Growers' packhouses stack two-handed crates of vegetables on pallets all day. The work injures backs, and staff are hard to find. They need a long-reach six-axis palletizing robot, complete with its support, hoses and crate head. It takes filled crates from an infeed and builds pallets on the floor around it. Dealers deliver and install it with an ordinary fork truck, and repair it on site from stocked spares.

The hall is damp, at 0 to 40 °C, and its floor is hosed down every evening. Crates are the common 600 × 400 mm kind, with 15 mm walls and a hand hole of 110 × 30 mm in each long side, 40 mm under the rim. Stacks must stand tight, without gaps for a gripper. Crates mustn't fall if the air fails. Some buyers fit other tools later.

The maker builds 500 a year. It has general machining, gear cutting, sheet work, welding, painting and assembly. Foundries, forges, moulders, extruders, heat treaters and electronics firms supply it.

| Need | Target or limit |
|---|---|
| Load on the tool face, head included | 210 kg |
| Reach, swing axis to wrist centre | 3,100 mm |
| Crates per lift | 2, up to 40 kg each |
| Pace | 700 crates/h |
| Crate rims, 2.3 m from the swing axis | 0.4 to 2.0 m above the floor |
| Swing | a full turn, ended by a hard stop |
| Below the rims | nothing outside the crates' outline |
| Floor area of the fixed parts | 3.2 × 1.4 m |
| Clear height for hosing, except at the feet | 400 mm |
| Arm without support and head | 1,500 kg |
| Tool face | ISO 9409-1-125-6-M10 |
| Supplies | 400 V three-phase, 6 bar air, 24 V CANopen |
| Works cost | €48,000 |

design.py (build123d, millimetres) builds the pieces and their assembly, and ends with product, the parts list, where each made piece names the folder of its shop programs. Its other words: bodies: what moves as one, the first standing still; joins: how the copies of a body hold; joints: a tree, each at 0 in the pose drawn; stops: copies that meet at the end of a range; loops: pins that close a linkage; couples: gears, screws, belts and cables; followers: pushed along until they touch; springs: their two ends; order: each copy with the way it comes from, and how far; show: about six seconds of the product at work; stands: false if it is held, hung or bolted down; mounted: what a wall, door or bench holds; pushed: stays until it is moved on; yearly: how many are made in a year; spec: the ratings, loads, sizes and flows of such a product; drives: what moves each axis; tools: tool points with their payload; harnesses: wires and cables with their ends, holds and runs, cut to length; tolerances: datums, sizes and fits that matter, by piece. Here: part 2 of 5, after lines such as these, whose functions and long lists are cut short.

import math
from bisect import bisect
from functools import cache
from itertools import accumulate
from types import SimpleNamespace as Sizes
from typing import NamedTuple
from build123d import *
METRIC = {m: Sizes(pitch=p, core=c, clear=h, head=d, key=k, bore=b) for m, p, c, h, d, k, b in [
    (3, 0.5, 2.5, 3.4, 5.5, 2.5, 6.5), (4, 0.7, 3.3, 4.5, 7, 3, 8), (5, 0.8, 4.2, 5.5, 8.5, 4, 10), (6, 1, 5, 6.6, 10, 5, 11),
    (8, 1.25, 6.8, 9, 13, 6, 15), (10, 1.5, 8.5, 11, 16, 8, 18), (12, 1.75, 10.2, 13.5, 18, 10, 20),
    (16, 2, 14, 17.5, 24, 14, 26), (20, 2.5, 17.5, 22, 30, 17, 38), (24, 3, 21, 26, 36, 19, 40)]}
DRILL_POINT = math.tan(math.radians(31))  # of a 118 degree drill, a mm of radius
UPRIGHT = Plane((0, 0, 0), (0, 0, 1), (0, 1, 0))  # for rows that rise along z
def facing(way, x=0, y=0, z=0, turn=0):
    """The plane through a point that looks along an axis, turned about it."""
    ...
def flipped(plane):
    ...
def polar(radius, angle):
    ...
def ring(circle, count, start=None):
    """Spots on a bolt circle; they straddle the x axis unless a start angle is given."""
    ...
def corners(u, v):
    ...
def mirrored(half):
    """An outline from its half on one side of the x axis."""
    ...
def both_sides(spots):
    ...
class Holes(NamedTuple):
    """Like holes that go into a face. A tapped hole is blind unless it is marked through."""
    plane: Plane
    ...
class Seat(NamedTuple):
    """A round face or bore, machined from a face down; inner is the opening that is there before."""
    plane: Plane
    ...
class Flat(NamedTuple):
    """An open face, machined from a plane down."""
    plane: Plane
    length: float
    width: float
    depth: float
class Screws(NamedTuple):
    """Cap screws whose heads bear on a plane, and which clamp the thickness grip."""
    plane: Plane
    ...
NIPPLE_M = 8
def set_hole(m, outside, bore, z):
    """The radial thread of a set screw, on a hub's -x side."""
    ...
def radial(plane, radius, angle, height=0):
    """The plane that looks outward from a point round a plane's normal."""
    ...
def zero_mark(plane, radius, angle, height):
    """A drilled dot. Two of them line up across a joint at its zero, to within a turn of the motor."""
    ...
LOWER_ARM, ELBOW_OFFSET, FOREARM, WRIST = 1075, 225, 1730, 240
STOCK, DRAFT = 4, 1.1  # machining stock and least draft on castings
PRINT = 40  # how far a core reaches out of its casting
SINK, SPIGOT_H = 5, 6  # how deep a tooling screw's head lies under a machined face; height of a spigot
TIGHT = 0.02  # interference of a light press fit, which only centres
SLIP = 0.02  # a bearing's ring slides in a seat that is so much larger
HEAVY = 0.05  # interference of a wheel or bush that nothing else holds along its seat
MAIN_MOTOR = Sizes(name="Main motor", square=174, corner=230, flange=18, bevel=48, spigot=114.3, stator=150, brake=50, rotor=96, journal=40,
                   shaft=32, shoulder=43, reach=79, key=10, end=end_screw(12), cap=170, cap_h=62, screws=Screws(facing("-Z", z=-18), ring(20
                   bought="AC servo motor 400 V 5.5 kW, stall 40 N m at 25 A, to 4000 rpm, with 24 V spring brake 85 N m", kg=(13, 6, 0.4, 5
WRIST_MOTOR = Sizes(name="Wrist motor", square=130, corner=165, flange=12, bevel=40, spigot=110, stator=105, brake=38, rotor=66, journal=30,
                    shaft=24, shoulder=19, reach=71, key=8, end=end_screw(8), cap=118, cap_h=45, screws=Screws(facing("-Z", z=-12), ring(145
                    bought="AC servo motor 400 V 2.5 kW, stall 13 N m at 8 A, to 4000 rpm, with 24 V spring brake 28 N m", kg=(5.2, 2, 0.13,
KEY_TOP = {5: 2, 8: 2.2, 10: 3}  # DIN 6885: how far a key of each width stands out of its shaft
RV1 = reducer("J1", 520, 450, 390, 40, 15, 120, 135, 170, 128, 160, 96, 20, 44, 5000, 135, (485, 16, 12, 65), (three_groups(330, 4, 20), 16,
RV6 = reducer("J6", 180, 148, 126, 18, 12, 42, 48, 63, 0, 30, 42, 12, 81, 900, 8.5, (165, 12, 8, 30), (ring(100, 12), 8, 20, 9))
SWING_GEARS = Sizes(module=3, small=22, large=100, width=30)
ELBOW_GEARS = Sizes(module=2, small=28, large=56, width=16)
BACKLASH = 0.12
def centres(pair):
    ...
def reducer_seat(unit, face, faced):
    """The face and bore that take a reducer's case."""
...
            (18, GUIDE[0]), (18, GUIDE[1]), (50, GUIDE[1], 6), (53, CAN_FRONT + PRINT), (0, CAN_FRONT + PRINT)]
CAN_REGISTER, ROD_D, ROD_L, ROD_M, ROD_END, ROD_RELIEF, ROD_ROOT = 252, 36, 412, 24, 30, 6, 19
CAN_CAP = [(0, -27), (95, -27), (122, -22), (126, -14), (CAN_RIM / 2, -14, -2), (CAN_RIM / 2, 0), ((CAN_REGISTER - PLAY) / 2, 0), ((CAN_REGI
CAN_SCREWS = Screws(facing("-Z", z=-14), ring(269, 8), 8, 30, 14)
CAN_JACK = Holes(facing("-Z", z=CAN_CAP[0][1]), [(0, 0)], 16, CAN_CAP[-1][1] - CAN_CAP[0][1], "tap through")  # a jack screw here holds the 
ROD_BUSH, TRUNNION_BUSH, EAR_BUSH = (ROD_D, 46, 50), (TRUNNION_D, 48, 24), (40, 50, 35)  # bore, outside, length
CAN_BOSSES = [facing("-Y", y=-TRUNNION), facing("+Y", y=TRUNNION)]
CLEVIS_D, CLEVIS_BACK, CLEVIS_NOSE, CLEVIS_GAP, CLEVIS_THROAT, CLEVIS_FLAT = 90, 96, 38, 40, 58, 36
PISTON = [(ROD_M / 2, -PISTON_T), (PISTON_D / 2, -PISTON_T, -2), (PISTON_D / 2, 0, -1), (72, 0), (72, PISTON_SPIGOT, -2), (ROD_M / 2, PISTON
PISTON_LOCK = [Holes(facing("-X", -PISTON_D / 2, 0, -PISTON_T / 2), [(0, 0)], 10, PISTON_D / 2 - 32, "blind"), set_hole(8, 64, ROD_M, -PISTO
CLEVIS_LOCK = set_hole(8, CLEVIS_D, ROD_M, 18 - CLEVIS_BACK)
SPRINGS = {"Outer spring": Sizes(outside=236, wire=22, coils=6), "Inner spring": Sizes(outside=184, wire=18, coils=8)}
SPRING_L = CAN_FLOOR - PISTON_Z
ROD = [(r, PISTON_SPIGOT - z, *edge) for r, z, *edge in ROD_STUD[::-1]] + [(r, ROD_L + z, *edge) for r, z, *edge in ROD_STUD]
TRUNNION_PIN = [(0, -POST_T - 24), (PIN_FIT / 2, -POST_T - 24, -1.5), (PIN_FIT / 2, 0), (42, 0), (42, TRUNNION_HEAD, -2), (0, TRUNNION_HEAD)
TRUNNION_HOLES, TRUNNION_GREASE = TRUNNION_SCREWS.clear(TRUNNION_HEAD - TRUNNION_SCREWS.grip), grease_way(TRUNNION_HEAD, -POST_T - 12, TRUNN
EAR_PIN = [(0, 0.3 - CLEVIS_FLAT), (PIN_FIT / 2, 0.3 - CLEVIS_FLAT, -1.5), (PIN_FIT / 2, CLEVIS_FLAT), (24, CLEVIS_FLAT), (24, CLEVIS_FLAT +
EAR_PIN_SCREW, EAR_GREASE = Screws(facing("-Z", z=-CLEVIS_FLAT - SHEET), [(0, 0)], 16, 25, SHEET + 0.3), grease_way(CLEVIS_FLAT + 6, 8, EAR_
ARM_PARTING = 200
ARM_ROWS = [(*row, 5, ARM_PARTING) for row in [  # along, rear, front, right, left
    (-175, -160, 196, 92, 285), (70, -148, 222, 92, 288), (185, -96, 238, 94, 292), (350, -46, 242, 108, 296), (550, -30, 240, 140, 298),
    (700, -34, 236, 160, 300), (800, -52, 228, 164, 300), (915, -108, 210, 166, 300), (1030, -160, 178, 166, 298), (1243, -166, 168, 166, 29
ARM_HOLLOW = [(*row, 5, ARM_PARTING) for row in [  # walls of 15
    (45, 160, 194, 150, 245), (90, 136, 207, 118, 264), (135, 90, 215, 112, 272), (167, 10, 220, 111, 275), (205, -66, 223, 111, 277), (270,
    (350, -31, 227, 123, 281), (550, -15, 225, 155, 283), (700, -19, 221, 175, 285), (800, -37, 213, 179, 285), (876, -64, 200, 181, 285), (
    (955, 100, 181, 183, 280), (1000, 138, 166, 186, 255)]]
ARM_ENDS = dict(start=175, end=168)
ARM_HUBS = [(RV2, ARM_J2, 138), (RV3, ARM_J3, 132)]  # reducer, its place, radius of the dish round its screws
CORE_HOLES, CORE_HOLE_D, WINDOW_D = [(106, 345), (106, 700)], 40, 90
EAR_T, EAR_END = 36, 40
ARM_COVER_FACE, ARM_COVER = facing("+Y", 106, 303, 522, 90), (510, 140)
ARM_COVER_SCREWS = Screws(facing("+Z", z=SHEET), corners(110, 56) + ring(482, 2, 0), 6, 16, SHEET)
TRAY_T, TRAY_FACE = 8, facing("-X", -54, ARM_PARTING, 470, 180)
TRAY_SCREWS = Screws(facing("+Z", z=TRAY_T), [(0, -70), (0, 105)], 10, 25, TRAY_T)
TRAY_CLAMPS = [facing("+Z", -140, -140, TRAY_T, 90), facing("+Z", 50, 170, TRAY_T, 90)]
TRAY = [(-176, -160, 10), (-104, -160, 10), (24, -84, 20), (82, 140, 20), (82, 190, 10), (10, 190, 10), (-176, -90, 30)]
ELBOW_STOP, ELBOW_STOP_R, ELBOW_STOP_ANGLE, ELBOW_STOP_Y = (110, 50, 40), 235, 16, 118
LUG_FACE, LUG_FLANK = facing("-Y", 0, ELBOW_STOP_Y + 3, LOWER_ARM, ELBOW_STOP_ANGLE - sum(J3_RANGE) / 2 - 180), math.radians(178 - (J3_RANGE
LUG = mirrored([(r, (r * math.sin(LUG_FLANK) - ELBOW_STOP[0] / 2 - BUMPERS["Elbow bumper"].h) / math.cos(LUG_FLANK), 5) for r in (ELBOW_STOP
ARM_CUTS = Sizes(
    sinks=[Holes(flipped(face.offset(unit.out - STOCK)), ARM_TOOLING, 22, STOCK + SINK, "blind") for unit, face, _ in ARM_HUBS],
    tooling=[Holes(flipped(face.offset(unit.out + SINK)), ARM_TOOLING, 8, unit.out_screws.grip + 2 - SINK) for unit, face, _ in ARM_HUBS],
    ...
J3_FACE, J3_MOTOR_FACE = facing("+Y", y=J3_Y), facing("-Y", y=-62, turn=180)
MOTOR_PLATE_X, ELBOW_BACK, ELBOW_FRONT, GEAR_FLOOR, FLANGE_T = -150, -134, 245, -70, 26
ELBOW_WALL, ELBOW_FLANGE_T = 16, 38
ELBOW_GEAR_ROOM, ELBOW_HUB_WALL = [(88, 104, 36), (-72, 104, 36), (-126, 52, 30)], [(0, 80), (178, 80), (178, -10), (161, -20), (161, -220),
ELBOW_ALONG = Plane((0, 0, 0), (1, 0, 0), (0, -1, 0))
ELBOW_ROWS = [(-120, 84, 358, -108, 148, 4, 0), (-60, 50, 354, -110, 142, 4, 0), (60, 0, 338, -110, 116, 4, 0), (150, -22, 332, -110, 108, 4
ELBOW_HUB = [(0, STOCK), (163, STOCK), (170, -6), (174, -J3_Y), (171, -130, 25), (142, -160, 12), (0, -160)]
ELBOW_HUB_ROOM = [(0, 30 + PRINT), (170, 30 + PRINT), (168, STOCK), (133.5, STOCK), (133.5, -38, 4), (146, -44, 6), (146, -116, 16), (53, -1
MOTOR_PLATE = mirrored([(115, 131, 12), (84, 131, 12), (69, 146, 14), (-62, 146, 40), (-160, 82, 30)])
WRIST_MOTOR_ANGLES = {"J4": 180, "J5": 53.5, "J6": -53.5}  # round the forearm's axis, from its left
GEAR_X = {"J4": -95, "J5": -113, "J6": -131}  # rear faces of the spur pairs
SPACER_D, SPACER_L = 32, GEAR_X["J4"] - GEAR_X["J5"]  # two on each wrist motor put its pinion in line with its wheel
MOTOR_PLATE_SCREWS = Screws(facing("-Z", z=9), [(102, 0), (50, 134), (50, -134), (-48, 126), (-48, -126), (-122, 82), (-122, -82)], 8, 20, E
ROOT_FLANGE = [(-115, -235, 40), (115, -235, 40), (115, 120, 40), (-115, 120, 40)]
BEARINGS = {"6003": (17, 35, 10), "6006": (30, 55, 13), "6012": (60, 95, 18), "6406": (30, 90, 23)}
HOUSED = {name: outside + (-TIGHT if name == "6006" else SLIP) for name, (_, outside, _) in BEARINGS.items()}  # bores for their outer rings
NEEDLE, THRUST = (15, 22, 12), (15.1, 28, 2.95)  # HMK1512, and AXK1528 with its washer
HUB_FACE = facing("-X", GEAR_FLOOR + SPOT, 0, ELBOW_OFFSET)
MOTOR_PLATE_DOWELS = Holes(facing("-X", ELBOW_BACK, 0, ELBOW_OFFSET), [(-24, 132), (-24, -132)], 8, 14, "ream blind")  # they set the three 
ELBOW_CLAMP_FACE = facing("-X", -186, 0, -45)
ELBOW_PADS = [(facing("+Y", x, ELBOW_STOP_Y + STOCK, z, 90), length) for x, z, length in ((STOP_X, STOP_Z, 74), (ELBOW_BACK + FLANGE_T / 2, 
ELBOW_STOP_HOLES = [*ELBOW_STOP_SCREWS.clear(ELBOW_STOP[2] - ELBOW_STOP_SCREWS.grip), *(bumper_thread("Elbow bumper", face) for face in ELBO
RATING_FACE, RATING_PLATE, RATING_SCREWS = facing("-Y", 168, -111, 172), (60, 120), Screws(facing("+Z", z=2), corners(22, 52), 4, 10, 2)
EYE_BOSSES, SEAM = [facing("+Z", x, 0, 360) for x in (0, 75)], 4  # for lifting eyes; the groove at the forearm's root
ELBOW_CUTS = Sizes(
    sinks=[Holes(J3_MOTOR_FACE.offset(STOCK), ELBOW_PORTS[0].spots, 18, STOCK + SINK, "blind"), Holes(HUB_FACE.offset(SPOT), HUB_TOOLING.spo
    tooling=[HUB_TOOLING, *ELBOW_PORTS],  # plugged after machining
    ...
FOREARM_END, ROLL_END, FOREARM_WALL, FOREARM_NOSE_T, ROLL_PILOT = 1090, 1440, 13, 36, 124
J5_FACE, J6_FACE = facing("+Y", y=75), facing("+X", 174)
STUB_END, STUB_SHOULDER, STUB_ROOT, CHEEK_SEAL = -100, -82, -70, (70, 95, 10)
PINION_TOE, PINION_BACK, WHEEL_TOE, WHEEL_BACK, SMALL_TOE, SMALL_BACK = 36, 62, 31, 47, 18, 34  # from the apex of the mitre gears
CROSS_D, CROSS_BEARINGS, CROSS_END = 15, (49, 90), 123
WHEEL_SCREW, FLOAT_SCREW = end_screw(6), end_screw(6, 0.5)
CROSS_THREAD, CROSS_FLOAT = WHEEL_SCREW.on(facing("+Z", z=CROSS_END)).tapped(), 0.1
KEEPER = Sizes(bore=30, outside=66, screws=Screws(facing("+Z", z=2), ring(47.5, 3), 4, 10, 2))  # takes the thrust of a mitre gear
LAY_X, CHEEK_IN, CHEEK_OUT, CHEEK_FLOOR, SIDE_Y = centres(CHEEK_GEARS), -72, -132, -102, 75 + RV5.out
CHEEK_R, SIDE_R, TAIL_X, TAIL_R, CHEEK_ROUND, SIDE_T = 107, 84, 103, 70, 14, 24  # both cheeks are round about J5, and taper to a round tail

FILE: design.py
BRIDGE_R, BRIDGE_BACK = 66, mirrored([(180, 90), (143, 90), (108, 44)])  # the bridge between the tails keeps clear of the neck
J6_BARREL = [(0, -62), (46, -62), (93, -26, 10), (93, STOCK), (0, STOCK)]
COVER_T, COVER_RIM, COVER_WALL = 25, 20, 12
COVER_DISC = [(0, -STOCK), (CHEEK_R, -STOCK), (CHEEK_R - 1, COVER_RIM, 10), (82, COVER_RIM, 3), (77, COVER_T, 4), (0, COVER_T)]
COVER_ROOM = [(0, -PRINT), (70, -PRINT), (72, -STOCK), (69, COVER_T - COVER_WALL, 6), (0, COVER_T - COVER_WALL)]
MITRE_ROOM = [(32.5, -38), (32.5, -24), (27, -14), (27, 10)]  # round the lay shaft's mitre gear: radius, y
COVER_SCREWS = Screws(facing("+Z", z=COVER_WALL - 1), ring(186, 6, 0)[1:] + [(129, 55), (129, -55)], 6, 25, COVER_WALL - 1)
SIDE_SCREWS = Screws(facing("+Z", TAIL_X, 0, 14), [polar(50, angle) for angle in (-30, 0, 30)] + mirrored([(21, 17)]), 10, 30, 14)
COVER_FACE, SIDE_FACE, LAY_FACE = facing("-Y", y=CHEEK_OUT), facing("+Y", y=SIDE_Y), facing("-Y", LAY_X, STUB_END)
SIDE_DOWEL = Sizes(d=16, over=0.01, length=50, sunk=27)  # ISO 8735, hardened, m6 in P7 holes
SIDE_DOWELS = Holes(SIDE_FACE, mirrored([(129, 38)]), SIDE_DOWEL.d - TIGHT, SIDE_DOWEL.sunk + 3, "ream blind")  # they carry the J5 torque, and line the two cheeks up
SIDE_DOWEL_THREAD = Holes(facing("+Z", z=SIDE_DOWEL.length), [(0, 0)], 8, 16, "tap")  # for a puller
BEND_PORTS = [Holes(radial(J6_FACE, 93, angle, -18.5), [(0, 0)], NIPPLE_M, 33, "tap through") for angle in (90, 270)]  # grease inlet and outlet of J6
BEND_CUTS = Sizes(
    tooling=[Holes(COVER_FACE, [polar(92, angle) for angle in (90, 150, 210, 270)], 6, CHEEK_IN - CHEEK_OUT)],
    right=[Flat(facing("-Y", 32, CHEEK_OUT - STOCK), 290, 224, STOCK), Seat(facing("-Y", y=CHEEK_FLOOR), HOUSED["6012"], CHEEK_IN - CHEEK_FLOOR + 1, 86, 1),
           Seat(facing("-Y", LAY_X, CHEEK_FLOOR), KEEPER.outside + 4, STUB_END - CHEEK_FLOOR), Seat(LAY_FACE, 30, 63), Seat(LAY_FACE, HOUSED["6003"], CROSS_FLOAT - STUB_END - CROSS_BEARINGS[0], 30, 0.5)],
    left=[Flat(facing("+Y", 140, SIDE_Y + STOCK), 70, 2 * TAIL_R, STOCK)],
    front=reducer_seat(RV6, J6_FACE, 196),
    holes=[*RV6.case_screws.on(J6_FACE).tapped(), *COVER_SCREWS.on(COVER_FACE).tapped(), *SIDE_SCREWS.on(SIDE_FACE).tapped(), *KEEPER.screws.on(LAY_FACE).tapped(),
           SIDE_DOWELS, *BEND_PORTS, zero_mark(J6_FACE, 93, 90, -5)])
COVER_PORT = Holes(facing("+Z", z=COVER_T), [(50, 0)], NIPPLE_M, COVER_WALL, "tap through")
COVER_CUTS = Sizes(seat=[Flat(facing("-Z", 32, 0, -STOCK), 290, 224, STOCK)], holes=[*COVER_SCREWS.clear(COVER_RIM - COVER_SCREWS.grip), COVER_PORT])
TOOL_T, TOOL_PILOT, TOOL_RECESS = WRIST - 174 - RV6.out, 80, 8  # ISO 9409-1-125-6-M10, with its centring bore of 80 H7
TOOL_FLANGE = [(RV6.pilot / 2, 0, -0.5), (80, 0, -1), (80, TOOL_T, -1), (TOOL_PILOT / 2, TOOL_T, -1), (TOOL_PILOT / 2, TOOL_T - TOOL_RECESS), (RV6.pilot / 2, TOOL_T - TOOL_RECESS)]
FEED_H, HUB_FLOOR = 85, 20  # the flange's screws pass through the head's hub and a rotary feed-through
TOOL_SCREWS = Screws(facing("+Z", z=FEED_H + HUB_FLOOR), ring(125, 6, 0), 10, 120, FEED_H + HUB_FLOOR)
TOOL_DOWEL = [polar(125 / 2, 30)]
KEYS = {"Key 5x5x16": (5, 5, 16), "Key 8x5x14": (8, 5, 14), "Key 8x5x25": (8, 5, 25)}  # square-ended: 90 MPa on the smallest flank at rated torque
# Two bronze sleeves, shrunk on each inner shaft, run greased in the next one's bore and keep it from whirling
STEADY_X, STEADY_L, STEADY_PLAY, STEADY_SHRINK = (480, 1080), 24, 0.4, {"J5": 0.06, "J6": 0.04}
# Drive shafts of ground shafting: outside, bore, from, to, key
SHAFTS = {"J4": Sizes(d=45, bore=37.4, start=-80, end=ROLL_END - 16, key="Key 8x5x25"),
          "J5": Sizes(d=30, bore=21.4, start=GEAR_X["J5"] + 1, end=FOREARM - PINION_TOE - 1, key="Key 8x5x14"),
          "J6": Sizes(d=15, bore=0, start=GEAR_X["J6"] + 0.5, end=FOREARM - SMALL_TOE, key="Key 5x5x16")}
J4_WHEEL_L, J4_SHOULDER, NEEDLE_DEPTH = 52, HUB_FACE.origin.X - GEAR_X["J4"], 30
NEEDLE_SEAT = 80  # two needle bearings in each end of the J5 shaft hold the J6 shaft's overhung gears square
CIRCLIP = Sizes(groove=57, outside=70, thick=2, wide=2.15, z=J4_SHOULDER + BEARINGS["6012"][2])  # DIN 471
COLLAR = (30, 45, 16)  # DIN 705
COLLAR_LOCK = set_hole(8, COLLAR[1], COLLAR[0], COLLAR[2] / 2)
PINION_LOCK = set_hole(6, 44, 30, PINION_BACK - 9)
J6_THREADS = [*FLOAT_SCREW.on(facing("-Z", z=-0.5)).tapped(), *WHEEL_SCREW.on(facing("+Z", z=SHAFTS["J6"].end - SHAFTS["J6"].start)).tapped()]

# ---------------------------------------------------------------- crate head: z = 0 is the tool face

# The hose ends on the ring of the feed-through, which a stay ties to the wrist. So it follows J4 and J5, and J6 turns the head inside it
FEED, FEED_MIDDLE = Sizes(core=160, collar=176, ring=210, rim=6, gap=0.1, block=90, arm=110), -FEED_H / 2
FEED_ARM = Plane(radial(Plane.XY, 112, 175, FEED_MIDDLE).location * Pos(FEED.arm, 0))
FEED_CLAMP_FACE = Plane(FEED_ARM.location * Rot(0, 0, -10) * Pos(0, -16))  # low and aside, where it misses the forearm when the wrist bends down
STAY_T, STAY_W, STAY_X, STAY_FACE = 4, 64, 90, facing("+Y", y=SIDE_Y + SIDE_T, turn=90)
STAY_SCREWS = [Screws(facing("+Z", x, 0, STAY_T), ring(36, 2, 90), 8, 20, STAY_T) for x in (STAY_X - WRIST, -FEED_MIDDLE)]
HUB_H, HUB_D = 180, 400
HUB_L = HUB_H - FEED_H
HEAD_HUB = [(0, SPIGOT_H + STOCK), (TOOL_PILOT / 2 + 3.5, SPIGOT_H + STOCK), (TOOL_PILOT / 2 + 4.5, STOCK), (92, STOCK), (93, -30, 8), (HUB_D / 2 - 2, -58, 16), (HUB_D / 2, -HUB_L - STOCK), (0, -HUB_L - STOCK)]
HUB_ROOM = [(0, PRINT), (28, PRINT), (30, -18), (48, -18), (50, -22), (73, -22), (75, -18), (81, -18, 3), (83, -41, 12), (170, -65, 12), (173, -HUB_L - STOCK), (170, -HUB_L - PRINT), (0, -HUB_L - PRINT)]
BRIDGE_T, DECK_Z, DECK_T, DECK_L, DECK_W = 12, -600, 4, 1220, 460
HEAD_PLATE = [(-345, -160, 30), (-130, -160), (-90, -205, 60), (90, -205, 60), (130, -160), (430, -160, 30), (570, -90, 30), (570, 90, 30), (430, 160, 30), (130, 160), (90, 205, 60), (-90, 205, 60), (-130, 160), (-345, 160, 30)]
HEAD_PLATE_Z = -HUB_H - BRIDGE_T
HUB_SCREWS = Screws(facing("-Z", z=HEAD_PLATE_Z), ring(372, 8), 10, 30, BRIDGE_T)
POSTS, POST_D = [(x, y) for x in (-225, 0, 225, 390) for y in (-125, 125)], 30
POST_L = HEAD_PLATE_Z - DECK_Z - DECK_T
POST_SCREWS = [Screws(facing("+Z", z=-HUB_H), POSTS, 10, 30, BRIDGE_T), Screws(facing("-Z", z=DECK_Z), POSTS, 10, 25, DECK_T)]
SPAR, SPAR_WALL, SPAR_Y = 50, 2, 62
DECK_LIP = DECK_T + SPAR
# Over each crate two cross tubes lie on the deck's lips and spars, and carry two side tubes; two ribs run over all four
FRAME, FRAME_WALL, FRAME_SPAN, RIB_T, RIB_Y = 40, 1.5, 450, 8, 160
CROSS_TUBE_Z = DECK_Z + DECK_LIP + FRAME / 2
SIDE_TUBE_Z = CROSS_TUBE_Z + FRAME
RIB_LUG_Z = 36  # over the rib's middle: a key reaches the webs' screws above the side tubes
RIB = [(DECK_L / 2, -FRAME / 2, 6), (DECK_L / 2, FRAME / 2, 6), (340, FRAME / 2, 10), (320, RIB_LUG_Z + 14, 10), (150, RIB_LUG_Z + 14, 10), (130, FRAME / 2, 10)]
# Four slotted webs brace the head plate against the ribs
WEB_T, WEB_FOOT, WEB_SLOTS, WEB_SLOT_W, WEB_SLOT_Z = 2, SIDE_TUBE_Z + FRAME / 2 + 2, [(215, 200), (300, 200), (380, 120)], 44, -322  # slots: x, height
WEB = [(150, -HUB_H, 6), (150, WEB_FOOT, 6), (360, WEB_FOOT, 20), (440, -380, 60), (440, -280, 60), (340, -HUB_H, 30)]
WEB_FACES = [facing("-Y", y=-RIB_Y), facing("+Y", y=RIB_Y, turn=180)]
WEB_SCREWS = [Screws(facing("+Z", 0, z, WEB_T), both_sides([(170, 0), (300, 0)]), 6, 16, WEB_T) for z in (HEAD_PLATE_Z + BRIDGE_T / 2, SIDE_TUBE_Z + RIB_LUG_Z)]
CRATE, CRATE_WALL, RIM_Z = (600, 400), 15, DECK_Z - 110  # Euro crates with a hand hole of 110 x 30 in each long side, 40 under the rim
# Blades and stops go down inside the crates, so that these can be set wall to wall
JAW_D, JAW_L, LEVER, LEVER_T, LEVER_HALF = 20, 590, 80, 12, 18
JAW_X, JAW_Y, JAW_Z = CRATE[0] / 2, CRATE[1] / 2 - CRATE_WALL + JAW_D / 2, DECK_Z - 30
JAW_OPEN, JAW_SHUT, RESERVE = -15.9, 2.1, 3  # as drawn the blades meet the crate's walls, with this much stroke still to go
BLADE_L, BLADE_H, BLADE_T, BLADE_EDGE, TONGUE, TONGUE_L = 520, 127, 4, 110, 17, 100
STOP_T, STOP_Y, STOP_RIM = 6, 85, RIM_Z - DECK_Z
CRATE_STOP = [(-60, 0), (-32, STOP_RIM - 50, 6), (-16, STOP_RIM - 50, 6), (-1, STOP_RIM - 18, 20), (-1, STOP_RIM), (11, STOP_RIM, 3), (11, 0)]  # from a short wall's inside
JAW_BUSH, JAW_BUSH_FLANGE = (JAW_D + 0.1, 23, 20), (30, 1.5)  # ISO 3547
PILLOW, PILLOW_W = 50, 25
PILLOW_X = BLADE_L / 2 + 0.5 + JAW_BUSH_FLANGE[1] + PILLOW_W / 2
PILLOW_SCREWS = Screws(facing("+Z", z=DECK_Z + DECK_T - JAW_Z), ring(32, 2, 90), 8, 20, DECK_T)
PILLOW_HOLES = [Holes(facing("+X", PILLOW_W / 2), [(0, 0)], JAW_BUSH[1], PILLOW_W, "ream"), *PILLOW_SCREWS.tapped()]
# ISO 15552, bore 50: clevis MP2 on swivel flange MP4, each 27 to the pin; XD 170 + stroke; the rod is 120 longer, and has a nut and a clevis to ISO 8140
CYLINDER = Sizes(square=64, bore=50, rod=20, pivot=27, eye=32, cheeks=60, body=106, pin=12, clevis_pin=16, fork=32, stroke=25)
CYLINDER_TOP, CYLINDER_L = HEAD_PLATE_Z - CYLINDER.pivot, CYLINDER.pivot + CYLINDER.body + CYLINDER.stroke
FOOT_SCREWS = Screws(facing("-Z", z=CYLINDER.pivot - 6.5), corners(46.5 / 2, 46.5 / 2), 8, 20, 6.5)
PINS = {"Clevis": Sizes(d=CYLINDER.clevis_pin, span=CYLINDER.fork, groove=12, clip=23, thick=1.3),  # with clips to DIN 6799
        "Pivot": Sizes(d=CYLINDER.pin, span=CYLINDER.cheeks, groove=9, clip=18.5, thick=1.1)}
VALVES_X, VALVES = 425, (220, 130, 120)
VALVE_SCREWS = Screws(facing("+Z", z=6), corners(70, 75), 6, 16, 6)
# A mast at the head's end carries the filter regulator, and the shut-off valve under its roof; it turns outside the hose's curl
MAST_X, MAST_T, MAST_W, MAST_TOP = 576, 6, 70, 130
MAST_LINE = [(455, DECK_Z + DECK_T), (MAST_X, DECK_Z + DECK_T), (MAST_X, MAST_TOP), (510, MAST_TOP)]
MAST_FOOT_SCREWS = Screws(facing("+Z", 475, 0, DECK_Z + DECK_T + MAST_T), ring(32, 2, 90), 6, 20, DECK_T + MAST_T)
MAST_SCREWS = Screws(facing("+X", MAST_X, 0, HEAD_PLATE_Z + BRIDGE_T / 2), ring(44, 2, 0), 6, 20, MAST_T)
SHUT_OFF, SHUT_OFF_FACE = (110, 120, 52), facing("-X", MAST_X - MAST_T, 0, 50, 180)
SHUT_OFF_SCREWS = Screws(facing("-Z", z=-MAST_T), ring(70, 2, 90), 6, 16, MAST_T)
FILTER, FILTER_FACE = (72, 72, 72), facing("+X", MAST_X, 0, -130)
FILTER_SCREWS = Screws(facing("+Z", z=FILTER[2]), [(-24, 24), (24, 24)], 6, 80, FILTER[2])
TANK_D, TANK_L, TANK_Z = 200, 360, -395  # the air reservoir lies between the posts
TANK_SCREWS = Screws(facing("-Z", z=DECK_Z), corners(32, 20), 8, 20, DECK_T)
LOOP_CLAMP_FACES = [facing("+Z", -260, 0, -HUB_H), facing("+Z", -325, 0, DECK_Z + DECK_T)]
HEAD_TIE_FACES = [facing("-Z", x, y, HEAD_PLATE_Z) for y in (40, -40) for x in (150, -120)]
SENSOR_X, SENSOR_D = -125, 18


# ---------------------------------------------------------------- sketches and features

def outline(points):
    """A face from its corners. A third number rounds that corner, or chamfers it if negative."""
    with BuildSketch() as sketch:
        with BuildLine():
            Polyline([p[:2] for p in points], close=True)
        make_face()
        for u, v, size in (p for p in points if len(p) == 3):
            corner = sketch.vertices().sort_by_distance((u, v, 0))[0]
            fillet(corner, size) if size > 0 else chamfer(corner, -size)
    face = sketch.face()
    return face if face.normal_at().Z > 0 else -face


def turned(profile, plane=Plane.XY):
    """A profile of (radius, height) revolved about a plane's normal."""
    return Solid.revolve(plane.location * (Plane.XZ * outline(profile)), 360, Axis(plane.origin, plane.z_dir))


def slab(face, plane, start, end):
    """A face extruded between two heights over a plane."""
    return Solid.extrude(plane.offset(start) * face, plane.z_dir * (end - start))


def tapered(face, plane, start, end):
    """The same with a casting's draft."""
    return Solid.extrude_taper(plane.offset(start) * (face if face.normal_at().Z > 0 else -face), plane.z_dir * (end - start), DRAFT)


def rod(d, start, end, plane=Plane.XY, at=(0, 0)):
    return Solid.make_cylinder(d / 2, abs(end - start), Plane(plane.from_local_coords((*at, min(start, end))), plane.x_dir, plane.z_dir))


def sleeve(bore, outside, start, end, edge=0):
    """The profile of a plain ring, with chamfered edges if asked."""
    return [(*p, -edge) if edge else p for p in ((bore / 2, start), (outside / 2, start), (outside / 2, end), (bore / 2, end))]


def oblong(length, width, radius=0, at=(0, 0)):
    return outline([(at[0] + u, at[1] + v, radius) if radius else (at[0] + u, at[1] + v) for u, v in corners(length / 2, width / 2)])


def hexagon(flats):
    return outline(ring(flats / math.cos(math.radians(30)), 6, 0))


def boss(plane, length, width, radius, height, draft=2):
    """A cast pad whose top lies on the plane, and which widens toward its root."""
    grow = height * math.tan(math.radians(draft))
    top, root = plane * oblong(length, width, radius), plane.offset(-height) * oblong(length + 2 * grow, width + 2 * grow, radius + grow)
    return Solid.make_loft([root.outer_wire(), top.outer_wire()], ruled=True)


def belt(r0, r1, distance):
    """Two circles on the x axis and the tangents between them."""
    angle = math.degrees(math.acos((r0 - r1) / distance))
    (u0, v0), (u1, v1) = polar(r0, angle), polar(r1, angle)
    with BuildSketch() as sketch:
        with BuildLine():
            ThreePointArc((u0, v0), (-r0, 0), (u0, -v0))
            Line((u0, -v0), (distance + u1, -v1))
            ThreePointArc((distance + u1, -v1), (distance + r1, 0), (distance + u1, v1))
            Line((distance + u1, v1), (u0, v0))
        make_face()
    return sketch.face()


def drilled_depth(holes):
    """How deep the full diameter of a blind tapped hole's drill goes."""
    return holes.depth + 2 * METRIC[holes.d].pitch


def cutters(feature):
    """The solids that a machined feature takes away."""
    if isinstance(feature, Flat):
        return [slab(oblong(feature.length, feature.width), feature.plane, -feature.depth, 1)]
    r, depth = feature.d / 2, feature.depth
    if isinstance(feature, Seat):
        mouth = [(r, -feature.lead), (r + feature.lead + 0.5, 0.5)] if feature.lead else [(r, 2.5)]
        return [turned([(0, -depth), (r, -depth), *mouth, (0, mouth[-1][1])], feature.plane)]
    profile = [(0, -depth), (r, -depth), (r, 0), (0, 0)]
    if feature.kind == "tap":
        core, deep = METRIC[feature.d].core / 2, drilled_depth(feature)
        profile[:1] = [(0, -deep - core * DRILL_POINT), (core, -deep), (core, -depth)]
    elif feature.kind == "ream blind":
        profile[:1] = [(0, -depth - (r - 0.1) * DRILL_POINT), (r - 0.1, -depth)]
    elif feature.kind == "blind":
        profile[0] = (0, -depth - r * DRILL_POINT)
    hole = turned(profile)
    return [feature.plane.location * Pos(*spot) * hole for spot in feature.spots]


def machine(*groups):
    """Takes faces, bores and holes from the part that is being built."""
    for feature in (feature for group in groups for feature in group):
        add(cutters(feature), mode=Mode.SUBTRACT)


def blend(solid, radius):
    """Adds a body to the casting that is being built, with a fillet where the two meet."""
    add(solid)
    fillet(edges(Select.NEW), radius)


def remove(*solids):
    for solid in solids:
        add(solid, mode=Mode.SUBTRACT)


def keyway(bore, width, start, end):
    """A hub's keyway, toward +x."""
    top = bore / 2 + KEY_TOP[width] + 0.2
    return slab(oblong(top, width, at=(top / 2, 0)), Plane.XY, start, end)


def key_on(shaft, width, height, length, middle):
    """A square-ended key as it lies in a shaft along z, on its +x side."""
    return slab(oblong(width, length), facing("+X", shaft / 2 + KEY_TOP[width], 0, middle), -height, 0)


def key_seat(shaft, name, end, inward):
    """Its seat, which is open to the shaft's end; the cutter's round lies beyond the key."""
    width, height, length = KEYS[name]
    return slab(belt(width / 2, width / 2, length), Plane((shaft / 2 + KEY_TOP[width], 0, end), (0, 0, inward), (1, 0, 0)), -height, 0)


def spur_outline(module, teeth):
    """Involute teeth of 20 degrees, one of them on +x."""
    pitch, pressure = module * teeth / 2, math.radians(20)
    base, tip, root = pitch * math.cos(pressure), pitch + module, pitch - 1.25 * module

    def half(radius):
        roll = math.acos(min(base / radius, 1))
        return math.degrees((math.pi * module - 2 * BACKLASH) / (4 * pitch) + math.tan(pressure) - pressure - math.tan(roll) + roll)

    low = max(base, pitch - 0.95 * module)
    foot = half(low) + math.degrees(0.16 * module / root)
    edges = []
    for middle in (k * 360 / teeth for k in range(teeth)):
        for side in (-1, 1):
            edges.append(Edge.make_line(polar(root, middle + side * foot), polar(low, middle + side * half(low))))
            edges.append(Edge.make_three_point_arc(*(polar(r, middle + side * half(r)) for r in (low, pitch, tip))))
        edges.append(Edge.make_three_point_arc(*(polar(tip, middle + k * half(tip)) for k in (-1, 0, 1))))
        edges.append(Edge.make_three_point_arc(*(polar(root, middle + a) for a in (foot, 180 / teeth, 360 / teeth - foot))))
    face = Face(Wire(edges))
    return face if face.normal_at().Z > 0 else -face


def folded(line, thickness):
    """The section of a bent sheet. The line is its outside, and turns left by right angles."""
    ways = [(Vector(b) - Vector(a)).normalized() for a, b in zip(line, line[1:])]
    lefts = [Vector(-way.Y, way.X) * thickness for way in ways]
    inside = [Vector(p) + shift for p, shift in zip(line, [lefts[0], *(a + b for a, b in zip(lefts, lefts[1:])), lefts[-1]])]
    radius = bend_radius(thickness)
    outer = [line[0], *((*p, radius + thickness) for p in line[1:-1]), line[-1]]
    inner = [(p.X, p.Y, radius) if 0 < k < len(line) - 1 else (p.X, p.Y) for k, p in enumerate(inside)]
    return outline(outer + inner[::-1])


def bend_radius(thickness):
    return 1.5 * thickness


def section(x, y0, y1, z0, z1, n, mid, slope):
    """A cast outline across X: y0 to y1 wide at height mid, z0 to z1 high. n: 2 an ellipse, 6 nearly square. Both halves lean in from mid by slope."""
    y, half, edges = (y0 + y1) / 2, (y1 - y0) / 2, []
    for high in (z1 - mid, z0 - mid):
        lean = min(slope * abs(high), 0.6 * half)
        turns = [k * math.pi / 400 for k in range(401)]
        rise = [abs(math.sin(t)) ** (2 / n) if 0 < k < 400 else 0 for k, t in enumerate(turns)]
        fine = [Vector(x, y + (half - lean * r) * math.copysign(abs(math.cos(t)) ** (2 / n), math.cos(t)), mid + high * r) for t, r in zip(turns, rise)]
        run = [0, *accumulate((b - a).length for a, b in zip(fine, fine[1:]))]
        spots = [(bisect(run, s := run[-1] * k / 12) - 1, s) for k in range(1, 12)]
        points = [fine[0], *(fine[i] + (fine[i + 1] - fine[i]) * ((s - run[i]) / (run[i + 1] - run[i])) for i, s in spots), fine[-1]]
        ways = [Vector(0, -lean, way * high).normalized() * (run[-1] / 12) for way in (1, -1)]
        edges.append(Edge.make_spline(points, ways, parameters=list(range(13)), scale=False))
    return Wire(edges)


def round_end(row, depth, lean=0):
    """Rows that close an end over depth, round about z; it thins by the share lean."""
    x, y0, y1, z0, z1, n, mid = row
    y, out = (y0 + y1) / 2, []
    for f in (0.12, 0.2, 0.3, 0.4, 0.5, 0.6, 0.7, 0.8, 0.87, 0.93, 0.97, 0.99, 1):
        high = 1 - (1 - f) ** 4 * 1.3 - lean * math.sqrt(1 - f * f)
        out.append((x + depth * (1 - math.sqrt(1 - f * f)), y + (y0 - y) * f, y + (y1 - y) * f, mid + (z0 - mid) * high, mid + (z1 - mid) * high, n, mid))
    return out


def even(rows):
    """Rows at even steps, on curves that pass through the given ones and never overshoot them."""
    steps = [math.hypot(b[0] - a[0], max(abs(v - u) for u, v in zip(a[1:5], b[1:5]))) for a, b in zip(rows, rows[1:])]
    rates = [[(v - u) / h for u, v in zip(a, b)] for a, b, h in zip(rows, rows[1:], steps)]
    slopes = [rates[0], *([2 * p * q / (p + q) if p * q > 0 else 0 for p, q in zip(a, b)] for a, b in zip(rates, rates[1:])), rates[-1]]
    out, count = [], min(max(round(sum(steps) / 35), 12), 40)
    for i in range(count):
        s, k = i * sum(steps) / (count - 1), 0
        while k < len(steps) - 1 and s > steps[k]:
            s, k = s - steps[k], k + 1
        t, h = s / steps[k], steps[k]
        out.append([(1 + 2 * t) * (1 - t) ** 2 * a + t * (1 - t) ** 2 * h * p + t * t * (3 - 2 * t) * b + t * t * (t - 1) * h * q
                    for a, b, p, q in zip(rows[k], rows[k + 1], slopes[k], slopes[k + 1])])
    return out


def flowing(rows, wall=0, start=0, end=0, at=Plane.XY, draft=1.5, lean=0):
    """A smooth cast body through rows (x, y0, y1, z0, z1, n, mid), with barrel ends of those radii; with a wall, the room inside it."""
    if start:
        rows = round_end(rows[0], start) + rows[1:]
    if end:
        rows = rows[:-1] + round_end(rows[-1], -end, lean)[::-1]
    rows = [(x, y0 + wall, y1 - wall, z0 + wall, z1 - wall, n, mid) for x, y0, y1, z0, z1, n, mid in even(rows)]
    near = [(rows[max(k - 1, 0)], rows[min(k + 1, len(rows) - 1)]) for k in range(len(rows))]
    steep = [min(math.hypot(1, max(abs(b[1] - a[1]), abs(b[2] - a[2])) / (b[0] - a[0])), 4) for a, b in near]
    return Solid.make_loft([at * section(*row, math.tan(math.radians(draft)) * s) for row, s in zip(rows, steep)])


# ---------------------------------------------------------------- stand and pedestal

def box_tube(length, width=BOX, height=BOX, wall=BOX_WALL):
    """A hollow section along z, about its middle."""
    with BuildPart() as tube:
        with BuildSketch():
            RectangleRounded(width, height, 2 * wall)
            RectangleRounded(width - 2 * wall, height - 2 * wall, wall, mode=Mode.SUBTRACT)
        extrude(amount=length / 2, both=True)
    return tube.part


def plate(face, thickness, *holes):
    """A flat piece that stands on z = 0."""
    with BuildPart() as flat:
        extrude(face, thickness)
        machine(*holes)
    return flat.part


def through(thickness, d, spots=((0, 0),)):
    return [Holes(facing("+Z", z=thickness), spots, d, thickness)]


def make_stand_beam():
    return box_tube(2 * BEAM_HALF)


def make_stand_nose():
    return box_tube(2 * NOSE_HALF)


def make_stand_leg():
    return box_tube(LEG_H)


def make_stand_brace():
    with BuildPart() as brace:
        add(box_tube(BRACE_L + 2 * BOX))
        for end, keep in ((1, Keep.BOTTOM), (-1, Keep.TOP)):
            split(bisect_by=Plane(Pos(0, 0, end * BRACE_L / 2) * Rot(0, BRACE_ANGLE, 0)), keep=keep)
    return brace.part


def make_stand_end():
    return plate(oblong(BOX - BOX_WALL, BOX - BOX_WALL, 10), END_T, through(END_T, 8))


def make_stand_shoe():
    return plate(oblong(SHOE, SHOE, 15), SHOE_T, through(SHOE_T, 18, corners(100, 100) + [(0, 0)]))


def make_sole_plate():
    return plate(outline(SOLE), SOLE_T, through(SOLE_T, MANHOLE), PEDESTAL_SCREWS.on(facing("+Z", z=SOLE_T)).tapped(SOLE_T))


def pedestal_outline():
    return oblong(PLATE, PLATE, 25)


def make_pedestal_foot():
    return plate(pedestal_outline(), FOOT_T, through(FOOT_T, MANHOLE), PEDESTAL_SCREWS.clear())


TOP_TOOLING = [Holes(facing("+Z", z=TOP_STOCK), ring(460, 4), 14, TOP_STOCK - TOP_T + SINK, "blind"),
               Holes(facing("+Z", z=TOP_T - SINK), ring(460, 4), 8, TOP_T - SINK)]


def make_pedestal_top():
    return plate(pedestal_outline(), TOP_T, through(TOP_T, MANHOLE), TOP_TOOLING, BASE_SCREWS.on(facing("+Z", z=TOP_T)).tapped(TOP_T))


def make_pedestal_column():
    return lathe_part(sleeve(COLUMN_D - 2 * COLUMN_WALL, COLUMN_D, 0, COLUMN_H))


def make_pedestal_gusset():
    return plate(outline([(0, 0, -15), (GUSSET_W, 0), (GUSSET_W, COLUMN_H), (0, COLUMN_H, -15)]), GUSSET_T)


def lathe_part(profile, *holes):
    """A round piece about z."""
    with BuildPart() as part:
        revolve(Plane.XZ * outline(profile), Axis.Z)
        machine(*holes)
    return part.part


def casting(skin, rooms, cuts):
    """A skin, hollowed by its cores and then machined."""
    with BuildPart() as part:
        add(skin)
        remove(*rooms)
        machine(*vars(cuts).values())
    return part.part


# ---------------------------------------------------------------- base

def connector_box(inset):
    """Its plan, which narrows between the base's rear screws."""
    return outline(mirrored([(BOX_BACK, BOX_W / 2 - inset), (BOX_NECK - 12, BOX_W / 2 - inset, 8), (BOX_NECK + 4, BOX_NECK_W / 2 - inset, 8), (-200, BOX_NECK_W / 2 - inset)]))


@cache
def base_skin():
    with BuildPart() as skin:
        extrude(Plane.XY.offset(BASE_RELIEF) * oblong(BASE_FOOT - 4, BASE_FOOT - 4, 12), BASE_FOOT_T - BASE_RELIEF, taper=2)
        add(turned(BASE_SHELL))
        for x, y in corners(215, 215):
            add(boss(facing("-Z", x, y, -STOCK), BASE_PAD, BASE_PAD, 12, BASE_RELIEF + STOCK, 10))
        for x, y in corners(POCKET_X, BASE_FOOT / 2 - 30):
            add(slab(oblong(POCKET.length, 60, 10, (x, y)), Plane.XY, BASE_RELIEF, POCKET_Z + POCKET.h / 2))
            toward = Rot(0, 0, math.degrees(math.atan2(y, x)))
            blend(toward * boss(facing("+Z", 312, 0, 200), 96, 16, 4, 170, 1.5).split(Plane((262, 0, 198), z_dir=(-1, 0, -1))), 6)
        loft([Plane.XY.offset(z) * connector_box(inset) for z, inset in ((BASE_RELIEF, 0), (BOX_H, 4))])
        add(slab(outline([(38, -15), (38, 15), (-162, 21), (-162, -21)]), INDEX_FACE, -32, 0))
        add([boss(face, 104, 34, 6, face.origin.Z - BASE_RELIEF, 1.5) for face in DOG_LUGS])
        remove(*(slab(Rot(0, 0, side * DOG_THROW) * belt(*DOG), DOG_FACE, -12, 2 * DOG_T) for side in (1, -1)))
        add(turned([(0, 0), (28, 0), (30, -45), (0, -45)], DOG_FACE))
    return skin.part


@cache
def base_rooms():
    inside = BOX_W - 2 * BOX_RIM
    with BuildPart() as room:
        add(turned(BASE_ROOM))
        add(slab(outline([(BOX_BACK - PRINT, BOX_FLOOR), (-200, BOX_FLOOR), (-200, 112), (-282, 112, 10), (-282, BOX_H - BOX_RIM, 10),
                          (HATCH_X + HATCH_L / 2, BOX_H - BOX_RIM), (HATCH_X + HATCH_L / 2, BOX_H + PRINT),
                          (HATCH_X - HATCH_L / 2, BOX_H + PRINT), (HATCH_X - HATCH_L / 2, BOX_H - BOX_RIM), (BOX_BACK - PRINT, BOX_H - BOX_RIM)]), facing("-Y"), -inside / 2, inside / 2))
    return [room.part]


def make_base():
    return casting(base_skin(), base_rooms(), BASE_CUTS)


POCKET_HOLES = [*POCKET_SCREWS.clear(), Holes(facing("+Z", z=POCKET.w), POCKET_SCREWS.spots, 22, POCKET.wall)]


def make_fork_pocket():
    with BuildPart() as pocket:
        add(facing("+X", z=POCKET.w / 2) * box_tube(POCKET.length, POCKET.h, POCKET.w, POCKET.wall))
        machine(POCKET_HOLES)
    return pocket.part

PANEL_THREADS = [*(hole for screws, spot in (*((size.screws, size.at) for size in SOCKETS.values()), (BATTERY_SCREWS, BATTERY_AT))
                   for hole in screws.on(facing("+Z", *spot, PANEL_T)).tapped(PANEL_T)), Holes(facing("+Z", z=PANEL_T), [EARTH_AT], 6, PANEL_T, "tap through")]


def panel_blank():
    with BuildSketch() as blank:
        RectangleRounded(*PANEL_SIZE)
        for size in SOCKETS.values():
            with Locations(size.at):
                RectangleRounded(size.span - 21, 35, 3, mode=Mode.SUBTRACT)
        with Locations(AIR_AT, TOOL_AT, BATTERY_AT):
            Circle(8.2, mode=Mode.SUBTRACT)
        with Locations(PANEL_SCREWS.spots):
            Circle(METRIC[6].clear / 2, mode=Mode.SUBTRACT)
    return blank.face()


def make_connector_panel():
    return plate(panel_blank(), PANEL_T, PANEL_THREADS)


def make_base_hatch():
    return plate(oblong(*HATCH_SIZE), SHEET, HATCH_SCREWS.clear())


def gasket(size, opening, screws):
    with BuildPart() as frame:
        with BuildSketch():
            RectangleRounded(*size)
            RectangleRounded(*opening, mode=Mode.SUBTRACT)
            with Locations(screws.spots):
                Circle(METRIC[screws.m].clear / 2, mode=Mode.SUBTRACT)
        extrude(amount=GASKET_T)
    return frame.part


def make_panel_gasket():
    return gasket(PANEL_SIZE, PANEL_OPENING, PANEL_SCREWS)


def make_hatch_gasket():
    return gasket(HATCH_SIZE, HATCH_OPENING, HATCH_SCREWS)


def make_swing_index():
    """The pointer against which J1 is zeroed."""
    return plate(outline([(-70, -16, 4), (70, -16), (94, 0, 2), (70, 16), (-70, 16, 4)]), INDEX_T, INDEX_SCREWS.clear())


DOG_HOLE = through(DOG_T, DOG_SCREW.d + 0.5)


def make_swing_dog():
    """It yields in a hard hit, and is then renewed."""
    return plate(belt(*DOG), DOG_T, DOG_HOLE)


def make_stop_pin():
    return lathe_part(STOP_PIN, STOP_PIN_HOLES)


def make_cable_pipe():
    with BuildPart() as pipe:
        revolve(Plane.XZ * outline(PIPE), Axis.Z)
        remove(cord_groove(RV1.bore, PIPE_CORD))
        machine(PIPE_SCREWS.clear())
    return pipe.part


# ---------------------------------------------------------------- turret and balancer

def buttress(wall=0):
    plans = [Plane.XY.offset(z) * oblong(x1 - x0 - 2 * wall, y1 - y0 - 2 * wall, radius - wall, ((x0 + x1) / 2, (y0 + y1) / 2)) for z, x0, x1, y0, y1, radius in BUTTRESS]
    return Solid.make_loft([plan.outer_wire() for plan in plans])


@cache
def turret_skin():
    with BuildPart() as skin:
        add(turned(TABLE))
        blend(boss(J1_MOTOR_FACE.offset(STOCK), 182, 182, 34, MOTOR_PAD + STOCK - 320), 6)
        blend(buttress(), 3)
        blend(turned(CHEEK, J2_FACE), 10)
        horn = slab(outline(HORN), facing("-Y"), -TABLE_D / 2, TABLE_D / 2)
        add(horn & slab(outline(HORN_PLAN), Plane.XY, TABLE_Z, MOTOR_PAD))
        add([slab(outline(HORN_RIB), facing("-Y"), -y - HORN_RIB_T, -y) for y in HORN_RIBS])
        deck = Solid.extrude_taper(Plane.XY.offset(TURRET_PARTING) * outline(REAR_DECK), (0, 0, DECK_TOP - TURRET_PARTING), 2)
        blend(deck.fillet(8, deck.faces().sort_by(Axis.Z)[-1].edges()), 6)
        for face in POST_FACES:
            y = face.offset((STOCK - POST_T) / 2 + 0.3).origin.Y
            blend(flowing([(z, rear, front, y - half, y + half, 6, y) for z, rear, front, half in POST_ROWS], end=POST_R, at=UPRIGHT, draft=0, lean=0.06), 5)
        add(boss(POST_RIB, 16, 40, 4, POST_RIB_H, DRAFT))
        blend(boss(TURRET_CLAMP_FACES[0], 40, 80, 10, 100), 3)
    return skin.part


@cache
def turret_rooms():
    with BuildPart() as gear_room:
        add(turned(GEAR_ROOM))
        add([slab(oblong(150, 80, 38), J1_MOTOR_FACE, -110, -21), rod(106, -24, PRINT, J1_MOTOR_FACE)])
    with BuildPart() as hollow:
        add(buttress(TURRET_WALL))
        add(rod(CORE_HOLE_D, 0, 200, BUTTRESS_HOLE))
        add(slab(oblong(60, 30, 14), facing("+Y", 235, 0, 349), -40, 70))
        remove(rod(416, -150, 50, J2_FACE), turned([(0, 300), (400, 300), (400, TABLE_TOP), (206, TABLE_TOP), (188, DOME_TOP + 5), (0, DOME_TOP + 5)]), rod(1000, 500, 700))
    with BuildPart() as pocket:
        extrude(Plane.XY.offset(TURRET_PARTING - 10) * offset(outline(REAR_DECK), -TURRET_WALL, mode=Mode.PRIVATE), DECK_TOP - TURRET_PARTING - 14, taper=5)
        remove(turned([(0, TABLE_Z - PRINT), (290, TABLE_Z - PRINT), (284, DECK_TOP), (0, DECK_TOP)]),
               boss(facing("-Z", -DOG_X, -10, TABLE_Z - 10), 130, 110, 10, 60, 5))
    return [gear_room.part, turned(CHEEK_ROOM, J2_FACE), hollow.solids().sort_by(SortBy.VOLUME)[-1], pocket.part]


def make_turret():
    return casting(turret_skin(), turret_rooms(), TURRET_CUTS)


def spur_gear(pair, teeth, bore, key=0, width=None, tight=0, cuts=()):
    """A gear on z = 0, whose bore is so much tight on its shaft."""
    width = width or pair.width
    with BuildPart() as gear:
        extrude(spur_outline(pair.module, teeth), width)
        remove(turned(gear_bore(bore - tight, width)))
        if key:
            remove(keyway(bore, key, 0, width))
        machine(cuts)
    return gear.part


def gear_bore(d, width):
    return [(0, 0), (d / 2 + 0.5, 0), (d / 2, 0.5), (d / 2, width - 0.5), (d / 2 + 0.5, width), (0, width)]


def make_centre_gear():
    return spur_gear(SWING_GEARS, SWING_GEARS.large, CENTRE_GEAR_BORE, cuts=[CENTRE_GEAR_RECESS, *CENTRE_GEAR_SCREWS.clear()])


def make_swing_pinion():
    return spur_gear(SWING_GEARS, SWING_GEARS.small, MAIN_MOTOR.shaft, MAIN_MOTOR.key, SWING_PINION_W)


@cache
def can_skin():
    with BuildPart() as skin:
        add(turned(CAN))
        for face in CAN_BOSSES:
            blend(turned([(0, STOCK), (40, STOCK), (52, -34), (0, -34)], face), 10)
    return skin.part


CAN_CUTS = Sizes(
    back=[Seat(facing("-Z", z=CAN_BACK - STOCK), CAN_RIM + 10, STOCK, CAN_BORE), Seat(facing("-Z", z=CAN_BACK), CAN_REGISTER, 5, CAN_BORE, 1)],
    front=[Seat(facing("+Z", z=GUIDE[1]), ROD_BUSH[1], GUIDE[1] - GUIDE[0] + 1, 36, 1)],
    bosses=[cut for face in CAN_BOSSES for cut in (Seat(face.offset(STOCK), 96, STOCK), Seat(face, TRUNNION_BUSH[1], TRUNNION_BUSH[2], 0, 1))],
    holes=CAN_SCREWS.on(facing("+Z", z=CAN_BACK)).tapped())


def make_balancer_can():
    return casting(can_skin(), [turned(CAN_ROOM)], CAN_CUTS)


def make_balancer_cap():
    return lathe_part(CAN_CAP, CAN_SCREWS.clear(), [CAN_JACK])


def make_balancer_rod():
    return lathe_part(ROD)


def make_balancer_piston():
    return lathe_part(PISTON, PISTON_LOCK)


CLEVIS = [(0, -CLEVIS_BACK), (CLEVIS_D / 2, -CLEVIS_BACK, -6), (CLEVIS_D / 2, CLEVIS_NOSE, -12), (0, CLEVIS_NOSE)]
CLEVIS_THREAD = Holes(facing("-Z", z=-CLEVIS_BACK), [(0, 0)], ROD_M, CLEVIS_BACK - CLEVIS_THROAT, "tap through")
CLEVIS_FLATS = [Flat(facing(way, 0, side * CLEVIS_D / 2, (CLEVIS_NOSE - CLEVIS_BACK) / 2, 90), CLEVIS_BACK + CLEVIS_NOSE, 60, CLEVIS_D / 2 - CLEVIS_FLAT) for way, side in (("+Y", 1), ("-Y", -1))]
CLEVIS_BORE = Seat(facing("-Y", y=-CLEVIS_FLAT), EAR_BUSH[0], 2 * CLEVIS_FLAT + 1, 0, 0.5)


def make_balancer_clevis():
    with BuildPart() as clevis:
        revolve(Plane.XZ * outline(CLEVIS), Axis.Z)
        remove(slab(oblong(CLEVIS_D, CLEVIS_GAP), Plane.XY, -CLEVIS_THROAT, CLEVIS_NOSE))
        machine(CLEVIS_FLATS, [CLEVIS_BORE, CLEVIS_THREAD, CLEVIS_LOCK])
    return clevis.part


def make_trunnion_pin():
    return lathe_part(TRUNNION_PIN, TRUNNION_HOLES, TRUNNION_GREASE)


def make_ear_pin():
    return lathe_part(EAR_PIN, EAR_PIN_SCREW.tapped(), EAR_GREASE)


def coil(spring, length=SPRING_L):
    return lathe_part(sleeve(spring.outside - 2 * spring.wire, spring.outside, 0, length))


def make_outer_spring():
    return coil(SPRINGS["Outer spring"])


def make_inner_spring():
    return coil(SPRINGS["Inner spring"])


# ---------------------------------------------------------------- lower arm

@cache
def lower_arm_skin():
    with BuildPart() as skin:
        add(flowing(ARM_ROWS, at=UPRIGHT, **ARM_ENDS))
        for unit, face, _ in ARM_HUBS:
            parting = ARM_PARTING - face.origin.Y
            blend(turned([(0, unit.out - STOCK), (unit.hub / 2, unit.out - STOCK), (unit.hub / 2 + 4, parting - 5), (0, parting - 5)], face), 6)
        blend(slab(belt(EAR_END, 62, 110), facing("+Y", -EAR_R, BALANCER_Y), -EAR_T / 2, EAR_T / 2), 6)
        blend(boss(ARM_COVER_FACE.offset(STOCK), *ARM_COVER, 68, 24, 10), 3)
        blend(tapered(outline(LUG), LUG_FACE, -54, 0), 4)
        for spot in TRAY_SCREWS.spots:
            add(turned([(0, 0), (20, 0), (28, -38), (0, -38)], Plane(TRAY_FACE.location * Pos(*spot))))
    return skin.part


def dish(unit, face, radius):
    """The recess round a reducer's output screws, with three spokes and a centre boss."""
    floor, top = unit.out + unit.out_screws.grip + 2, 300 + PRINT - face.origin.Y
    with BuildPart() as room:
        add(turned([(0, floor + 20), (28, floor + 20, 6), (36, floor, 6), (radius, floor, 5), (radius + 4, top - PRINT), (radius, top), (0, top)], face))
        for angle in (0, 120, 240):
            remove(boss(Plane(face.offset(floor + 14).location * Rot(0, 0, angle) * Pos(radius / 2 + 20, 0)), radius, 16, 4, 18, 5))
    return room.part


@cache
def lower_arm_rooms():
    with BuildPart() as hollow:
        add(flowing(ARM_HOLLOW, at=UPRIGHT))
        for x, z in CORE_HOLES:
            add(turned([(0, -150), (CORE_HOLE_D / 2 - 2, -150), (CORE_HOLE_D / 2 + 1, 20), (WINDOW_D / 2 + 2, 25), (WINDOW_D / 2 - 1, 150), (0, 150)], facing("+Y", x, ARM_PARTING, z)))
    return [hollow.part, *(dish(*hub) for hub in ARM_HUBS)]


def make_lower_arm():
    return casting(lower_arm_skin(), lower_arm_rooms(), ARM_CUTS)


def make_arm_cover():
    return plate(oblong(*ARM_COVER, 68), SHEET, ARM_COVER_SCREWS.clear())


TRAY_THREADS = [hole for face in TRAY_CLAMPS for hole in clamp_screws(ARM_CLAMP, face).tapped(TRAY_T)]


def make_harness_tray():
    return plate(outline(TRAY), TRAY_T, TRAY_SCREWS.clear(), TRAY_THREADS)


# ---------------------------------------------------------------- elbow and forearm

@cache
def elbow_housing_skin():
    axis = facing("+X", z=ELBOW_OFFSET)
    with BuildPart() as skin:
        add(turned(ELBOW_HUB, J3_FACE))
        remove(slab(oblong(400, 200, at=(0, -60)), axis, -200, ELBOW_BACK + 0.5))  # room for the motor plate
        add(flowing(ELBOW_ROWS, at=ELBOW_ALONG))
        add(slab(outline(MOTOR_PLATE), axis, ELBOW_BACK - STOCK, ELBOW_BACK + FLANGE_T))
        add(slab(outline(ROOT_FLANGE), axis, ELBOW_FRONT - ELBOW_FLANGE_T, ELBOW_FRONT - SEAM))
        add(slab(offset(outline(ROOT_FLANGE), -SEAM, mode=Mode.PRIVATE).face(), axis, ELBOW_FRONT - SEAM, ELBOW_FRONT + STOCK))
        add([boss(face, length, 24, 6, 10) for face, length in ELBOW_PADS])
        add([boss(RATING_FACE, *RATING_PLATE, 6, 10, 5), *(turned([(0, 0), (16, 0, 2), (20, -32), (0, -32)], face) for face in EYE_BOSSES)])
        add(boss(ELBOW_CLAMP_FACE, 40, 70, 8, 45, 8))
    return skin.part


@cache
def elbow_housing_rooms():
    axis = facing("+X", z=ELBOW_OFFSET)
    with BuildPart() as tunnel:
        add(flowing(ELBOW_ROWS, ELBOW_WALL, at=ELBOW_ALONG))
        add(slab(oblong(400, 600), axis, GEAR_FLOOR + 30, ELBOW_FRONT - ELBOW_FLANGE_T), mode=Mode.INTERSECT)
        add(slab(outline(mirrored(ELBOW_GEAR_ROOM)), axis, ELBOW_BACK - PRINT, GEAR_FLOOR))
        remove(turned(ELBOW_HUB_WALL, J3_FACE))
        add(turned([(0, GEAR_FLOOR - 5), (42, GEAR_FLOOR - 5), (42, 120), (74, 190), (74, ELBOW_FRONT + PRINT), (0, ELBOW_FRONT + PRINT)], axis))
    return [turned(ELBOW_HUB_ROOM, J3_FACE), tunnel.part]


def make_elbow_housing():
    return casting(elbow_housing_skin(), elbow_housing_rooms(), ELBOW_CUTS)


def make_elbow_stop():
    return plate(oblong(*ELBOW_STOP[:2]), ELBOW_STOP[2], ELBOW_STOP_HOLES)


def make_rating_plate():
    return plate(oblong(*RATING_PLATE, 6), RATING_SCREWS.grip, RATING_SCREWS.clear())


SOCKET_TURN = {"J4": 90, "J5": -90, "J6": 90}  # the upper motor's sockets look up, the others' down
WRIST_MOTOR_FACES = {axis: facing("-Z", *polar(centres(ELBOW_GEARS), angle), 0, SOCKET_TURN[axis]) for axis, angle in WRIST_MOTOR_ANGLES.items()}
MOTOR_PLATE_T = ELBOW_BACK - MOTOR_PLATE_X
MOTOR_PLATE_SEATS = [cut for face in WRIST_MOTOR_FACES.values() for cut in (Seat(face, 66, MOTOR_PLATE_T + 0.5), Seat(face, WRIST_MOTOR.spigot, 9, 66, 1))]
MOTOR_PLATE_THREADS = [hole for face in WRIST_MOTOR_FACES.values() for hole in WRIST_MOTOR.screws.on(flipped(face)).tapped(MOTOR_PLATE_T)]
MOTOR_PLATE_HOLES = [*MOTOR_PLATE_SCREWS.clear(MOTOR_PLATE_T - MOTOR_PLATE_SCREWS.grip), Holes(facing("-Z"), MOTOR_PLATE_DOWELS.spots, MOTOR_PLATE_DOWELS.d + SLIP, MOTOR_PLATE_T, "ream")]
MOTOR_PLATE_PORTS = [Holes(facing("-Z"), [(-42, 85), (-42, -85)], NIPPLE_M, MOTOR_PLATE_T, "tap through")]
MOTOR_PLATE_RECESS = [Holes(facing("+Z", z=MOTOR_PLATE_T), [(0, 0)], 22, 6, "blind")]  # for the inner shaft's screw


def make_motor_plate():
    return plate(outline(MOTOR_PLATE), MOTOR_PLATE_T, MOTOR_PLATE_SEATS, MOTOR_PLATE_THREADS, MOTOR_PLATE_HOLES, MOTOR_PLATE_PORTS, MOTOR_PLATE_RECESS)


def make_wrist_pinion():
    return spur_gear(ELBOW_GEARS, ELBOW_GEARS.small, WRIST_MOTOR.shaft, WRIST_MOTOR.key)


PINION_SPACER = sleeve(WRIST_MOTOR.shaft + 0.1, SPACER_D, 0, SPACER_L, 0.3)


def make_pinion_spacer():
    with BuildPart() as spacer:
        revolve(Plane.XZ * outline(PINION_SPACER), Axis.Z)
        remove(keyway(WRIST_MOTOR.shaft, WRIST_MOTOR.key, 0, SPACER_L))
    return spacer.part


def j4_wheel_profile(stock=0):
    """Its hub runs in the elbow's bearing, and its rear recess holds the middle shaft's. Stock stays on the three seats until they are ground."""
    tip, bore, race, wide = ELBOW_GEARS.module * (ELBOW_GEARS.large / 2 + 1), (SHAFTS["J4"].d - HEAVY) / 2, HOUSED["6006"], BEARINGS["6006"][2]
    seat, shoulder = BEARINGS["6012"][0] / 2 + 0.005, J4_SHOULDER
    return [(race / 2 - stock, 0, -0.5 - stock), (tip, 0), (tip, ELBOW_GEARS.width), (34, ELBOW_GEARS.width), (34, shoulder), (seat + stock, shoulder),
            (seat + stock, J4_WHEEL_L, -1 - stock), (bore - stock, J4_WHEEL_L, -0.5 - stock), (bore - stock, wide), (race / 2 - stock, wide)]


def make_j4_wheel():
    with BuildPart() as wheel:
        revolve(Plane.XZ * outline([(r + 1, *rest) if r > 50 else (r, *rest) for r, *rest in j4_wheel_profile()]), Axis.Z)
        extrude(spur_outline(ELBOW_GEARS.module, ELBOW_GEARS.large), J4_WHEEL_L, mode=Mode.INTERSECT)
        remove(keyway(SHAFTS["J4"].d, 8, 0, J4_WHEEL_L), turned(sleeve(CIRCLIP.groove, CIRCLIP.outside, CIRCLIP.z, CIRCLIP.z + CIRCLIP.wide)))
    return wheel.part


def make_j5_wheel():
    return spur_gear(ELBOW_GEARS, ELBOW_GEARS.large, SHAFTS["J5"].d, 8, tight=HEAVY)


def make_j6_wheel():
    return spur_gear(ELBOW_GEARS, ELBOW_GEARS.large, SHAFTS["J6"].d, 5, tight=TIGHT)


def key_ends(shaft):
    """Where a shaft ends, and the way in which its keyseat runs from there."""
    return (0, 1), (shaft.end - shaft.start, -1)


def needle_seats(shaft):
    return [Holes(face, [(0, 0)], NEEDLE[1], NEEDLE_SEAT, "ream") for face in (facing("-Z"), facing("+Z", z=shaft.end - shaft.start))]
